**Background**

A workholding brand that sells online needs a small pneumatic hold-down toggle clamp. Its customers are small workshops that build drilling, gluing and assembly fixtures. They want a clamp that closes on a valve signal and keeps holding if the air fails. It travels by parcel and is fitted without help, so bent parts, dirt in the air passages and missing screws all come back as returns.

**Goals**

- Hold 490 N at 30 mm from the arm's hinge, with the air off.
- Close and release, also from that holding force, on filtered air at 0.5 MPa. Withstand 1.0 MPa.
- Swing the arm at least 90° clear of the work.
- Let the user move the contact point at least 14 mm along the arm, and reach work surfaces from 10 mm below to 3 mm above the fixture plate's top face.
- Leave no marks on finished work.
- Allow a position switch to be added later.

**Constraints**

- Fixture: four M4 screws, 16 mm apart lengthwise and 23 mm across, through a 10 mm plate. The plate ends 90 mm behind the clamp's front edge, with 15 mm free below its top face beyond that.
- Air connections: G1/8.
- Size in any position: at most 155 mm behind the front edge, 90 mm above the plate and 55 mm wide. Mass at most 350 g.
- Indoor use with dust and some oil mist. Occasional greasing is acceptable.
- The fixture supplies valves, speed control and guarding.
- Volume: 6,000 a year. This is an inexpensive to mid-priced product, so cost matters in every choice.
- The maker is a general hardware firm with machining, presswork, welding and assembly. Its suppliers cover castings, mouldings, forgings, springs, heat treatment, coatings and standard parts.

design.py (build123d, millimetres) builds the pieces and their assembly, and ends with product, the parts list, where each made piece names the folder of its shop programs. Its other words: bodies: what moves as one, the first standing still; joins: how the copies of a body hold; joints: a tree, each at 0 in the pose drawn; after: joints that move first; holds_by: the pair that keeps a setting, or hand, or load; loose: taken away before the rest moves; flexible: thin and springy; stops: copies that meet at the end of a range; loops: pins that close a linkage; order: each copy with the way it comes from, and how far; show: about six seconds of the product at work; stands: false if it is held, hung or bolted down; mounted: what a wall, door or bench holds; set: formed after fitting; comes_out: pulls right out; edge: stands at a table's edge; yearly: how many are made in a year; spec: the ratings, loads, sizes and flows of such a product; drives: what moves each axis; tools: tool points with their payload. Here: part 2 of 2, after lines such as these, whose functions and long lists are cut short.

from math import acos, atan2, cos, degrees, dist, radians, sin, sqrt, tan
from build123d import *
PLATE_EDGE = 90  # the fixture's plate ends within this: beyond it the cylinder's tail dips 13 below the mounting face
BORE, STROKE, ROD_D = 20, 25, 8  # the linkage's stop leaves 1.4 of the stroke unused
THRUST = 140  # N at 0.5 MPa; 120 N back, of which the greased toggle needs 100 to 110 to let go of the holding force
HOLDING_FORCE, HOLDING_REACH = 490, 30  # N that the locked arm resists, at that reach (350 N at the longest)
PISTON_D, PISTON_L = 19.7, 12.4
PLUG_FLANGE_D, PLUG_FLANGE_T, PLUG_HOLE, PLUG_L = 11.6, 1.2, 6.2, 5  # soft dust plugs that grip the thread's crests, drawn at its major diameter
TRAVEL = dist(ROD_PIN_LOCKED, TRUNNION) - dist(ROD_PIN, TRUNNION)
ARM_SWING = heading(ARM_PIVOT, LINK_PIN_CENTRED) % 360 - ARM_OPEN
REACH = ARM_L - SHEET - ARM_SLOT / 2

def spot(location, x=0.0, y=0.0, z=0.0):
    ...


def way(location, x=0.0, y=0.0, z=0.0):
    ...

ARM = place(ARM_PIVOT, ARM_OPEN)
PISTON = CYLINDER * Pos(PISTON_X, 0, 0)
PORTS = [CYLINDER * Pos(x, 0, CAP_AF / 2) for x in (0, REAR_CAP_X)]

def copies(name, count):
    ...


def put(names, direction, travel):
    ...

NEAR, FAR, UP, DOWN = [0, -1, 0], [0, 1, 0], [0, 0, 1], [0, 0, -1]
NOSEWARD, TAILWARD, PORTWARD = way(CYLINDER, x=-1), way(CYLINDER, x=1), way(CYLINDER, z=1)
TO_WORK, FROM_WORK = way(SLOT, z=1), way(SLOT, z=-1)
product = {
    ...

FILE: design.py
    "order": [
        {"group": "piston", "steps": [
            {"put": ["Piston-1"]}, put("Piston seal-1", NOSEWARD, 10), put("Magnet-1", TAILWARD, 15), put("Wear ring-1", TAILWARD, 10)]},
        {"group": "rear cap", "steps": [{"put": ["Rear cap-1"]}, put("Barrel gasket-2", NOSEWARD, 12), put("Bumper-2", NOSEWARD, 6)]},
        {"group": "cylinder", "steps": [
            {"put": ["Front cap-1"]}, put("Rod bush-1", TAILWARD, 35), put("Rod seal-1", NOSEWARD, 8), put("Barrel gasket-1", TAILWARD, 12),
            put("Bumper-1", TAILWARD, 6), put("Rod-1", NOSEWARD, 80), put("Stud seal-1", TAILWARD, 15), put("@piston", TAILWARD, 15),
            put("Piston nut-1", TAILWARD, 12), put("Barrel-1", TAILWARD, 55), put("@rear cap", TAILWARD, 12), put("Label-1", PORTWARD, 15)]},
        # The rivets and the rod pin go in with MoS2 grease, which keeps their friction at 0.1 or less
        {"group": "clamp", "steps": [
            {"put": ["Arm-1"]}, put("Link-1", way(ARM, z=-1), 15), put("Arm rivet-2", NEAR, 15), put("Far base-1", FAR, 10), put("Spacer-1", NEAR, 10),
            put("Near base-1", NEAR, 10), put("Arm rivet-1", NEAR, 15), put("Lever cheek-1", NEAR, 15), put("Lever cheek-2", FAR, 15), put("Lever rivet-1", NEAR, 20)]},
        # The tip is moulded round the spindle's head, not pushed on
        {"group": "spindle", "steps": [{"put": ["Spindle-1"]}, put("Tip-1", TO_WORK, 15), put("Spindle nut-1", FROM_WORK, 35), put("Saddle washer-1", FROM_WORK, 30)]},
        {"put": ["Bracket-1"]}, put("@clamp", UP, 35), put(copies("Mounting screw", 4), UP, 30), put(copies("Mounting nut", 4), DOWN, 22),
        put("@cylinder", TAILWARD, 50), put("Pivot collar-1", NEAR, 10), put("Pivot collar-2", FAR, 10), put("Pivot screw-1", NEAR, 15), put("Pivot screw-2", FAR, 15),
        put("Rod pin-1", FAR, 25), put("Rod nut-1", NEAR, 15),
        put("@spindle", TO_WORK, 30), put("Saddle washer-2", FROM_WORK, 22), put("Spindle nut-2", FROM_WORK, 20), put(copies("Port plug", 2), PORTWARD, 10),
    ],
    "show": [{"move": {"stroke": round(TRAVEL, 2)}, "seconds": 1.4}, {"move": {"stroke": 0}, "seconds": 1.1},
             {"move": {"lock nut": 360}, "seconds": 0.3}, {"move": {"reach": round(HOLDING_REACH - REACH, 2)}, "seconds": 0.6}, {"move": {"lock nut": 0}, "seconds": 0.3},
             {"move": {"stroke": round(TRAVEL, 2)}, "seconds": 1.4}, {"move": {"stroke": 0}, "seconds": 1.1}],
    "stands": False,
    "mounted": ["Bracket-1"],
    "edge": [1, 0, PLATE_EDGE],
    "spec": {
        "grams": 300,
        "mates": [["Front cap-1", "G1/8"], ["Rear cap-1", "G1/8"], ["Front cap-1", "M22x1.5"]],
        "work": [{"drive": "stroke", "by": "fluid", "out": "arm", "travel": round(ARM_SWING, 1), "rated": THRUST}],
        "loads": [{"joint": "arm", "newton_metres": round(HOLDING_FORCE * HOLDING_REACH / 1000, 1)}, {"in": "Barrel-1", "bar": 10}],
        "flows": [{"of": "air", "bar": 10, "in": spot(PORTS[1], z=-PLUG_L - 1), "out": spot(PISTON, x=PISTON_L + 0.5), "bore": 4},
                  {"of": "air", "bar": 10, "in": spot(PORTS[0], z=-PLUG_L - 1), "out": spot(PISTON, x=-2, z=BORE / 3), "bore": 4}],
    },
}
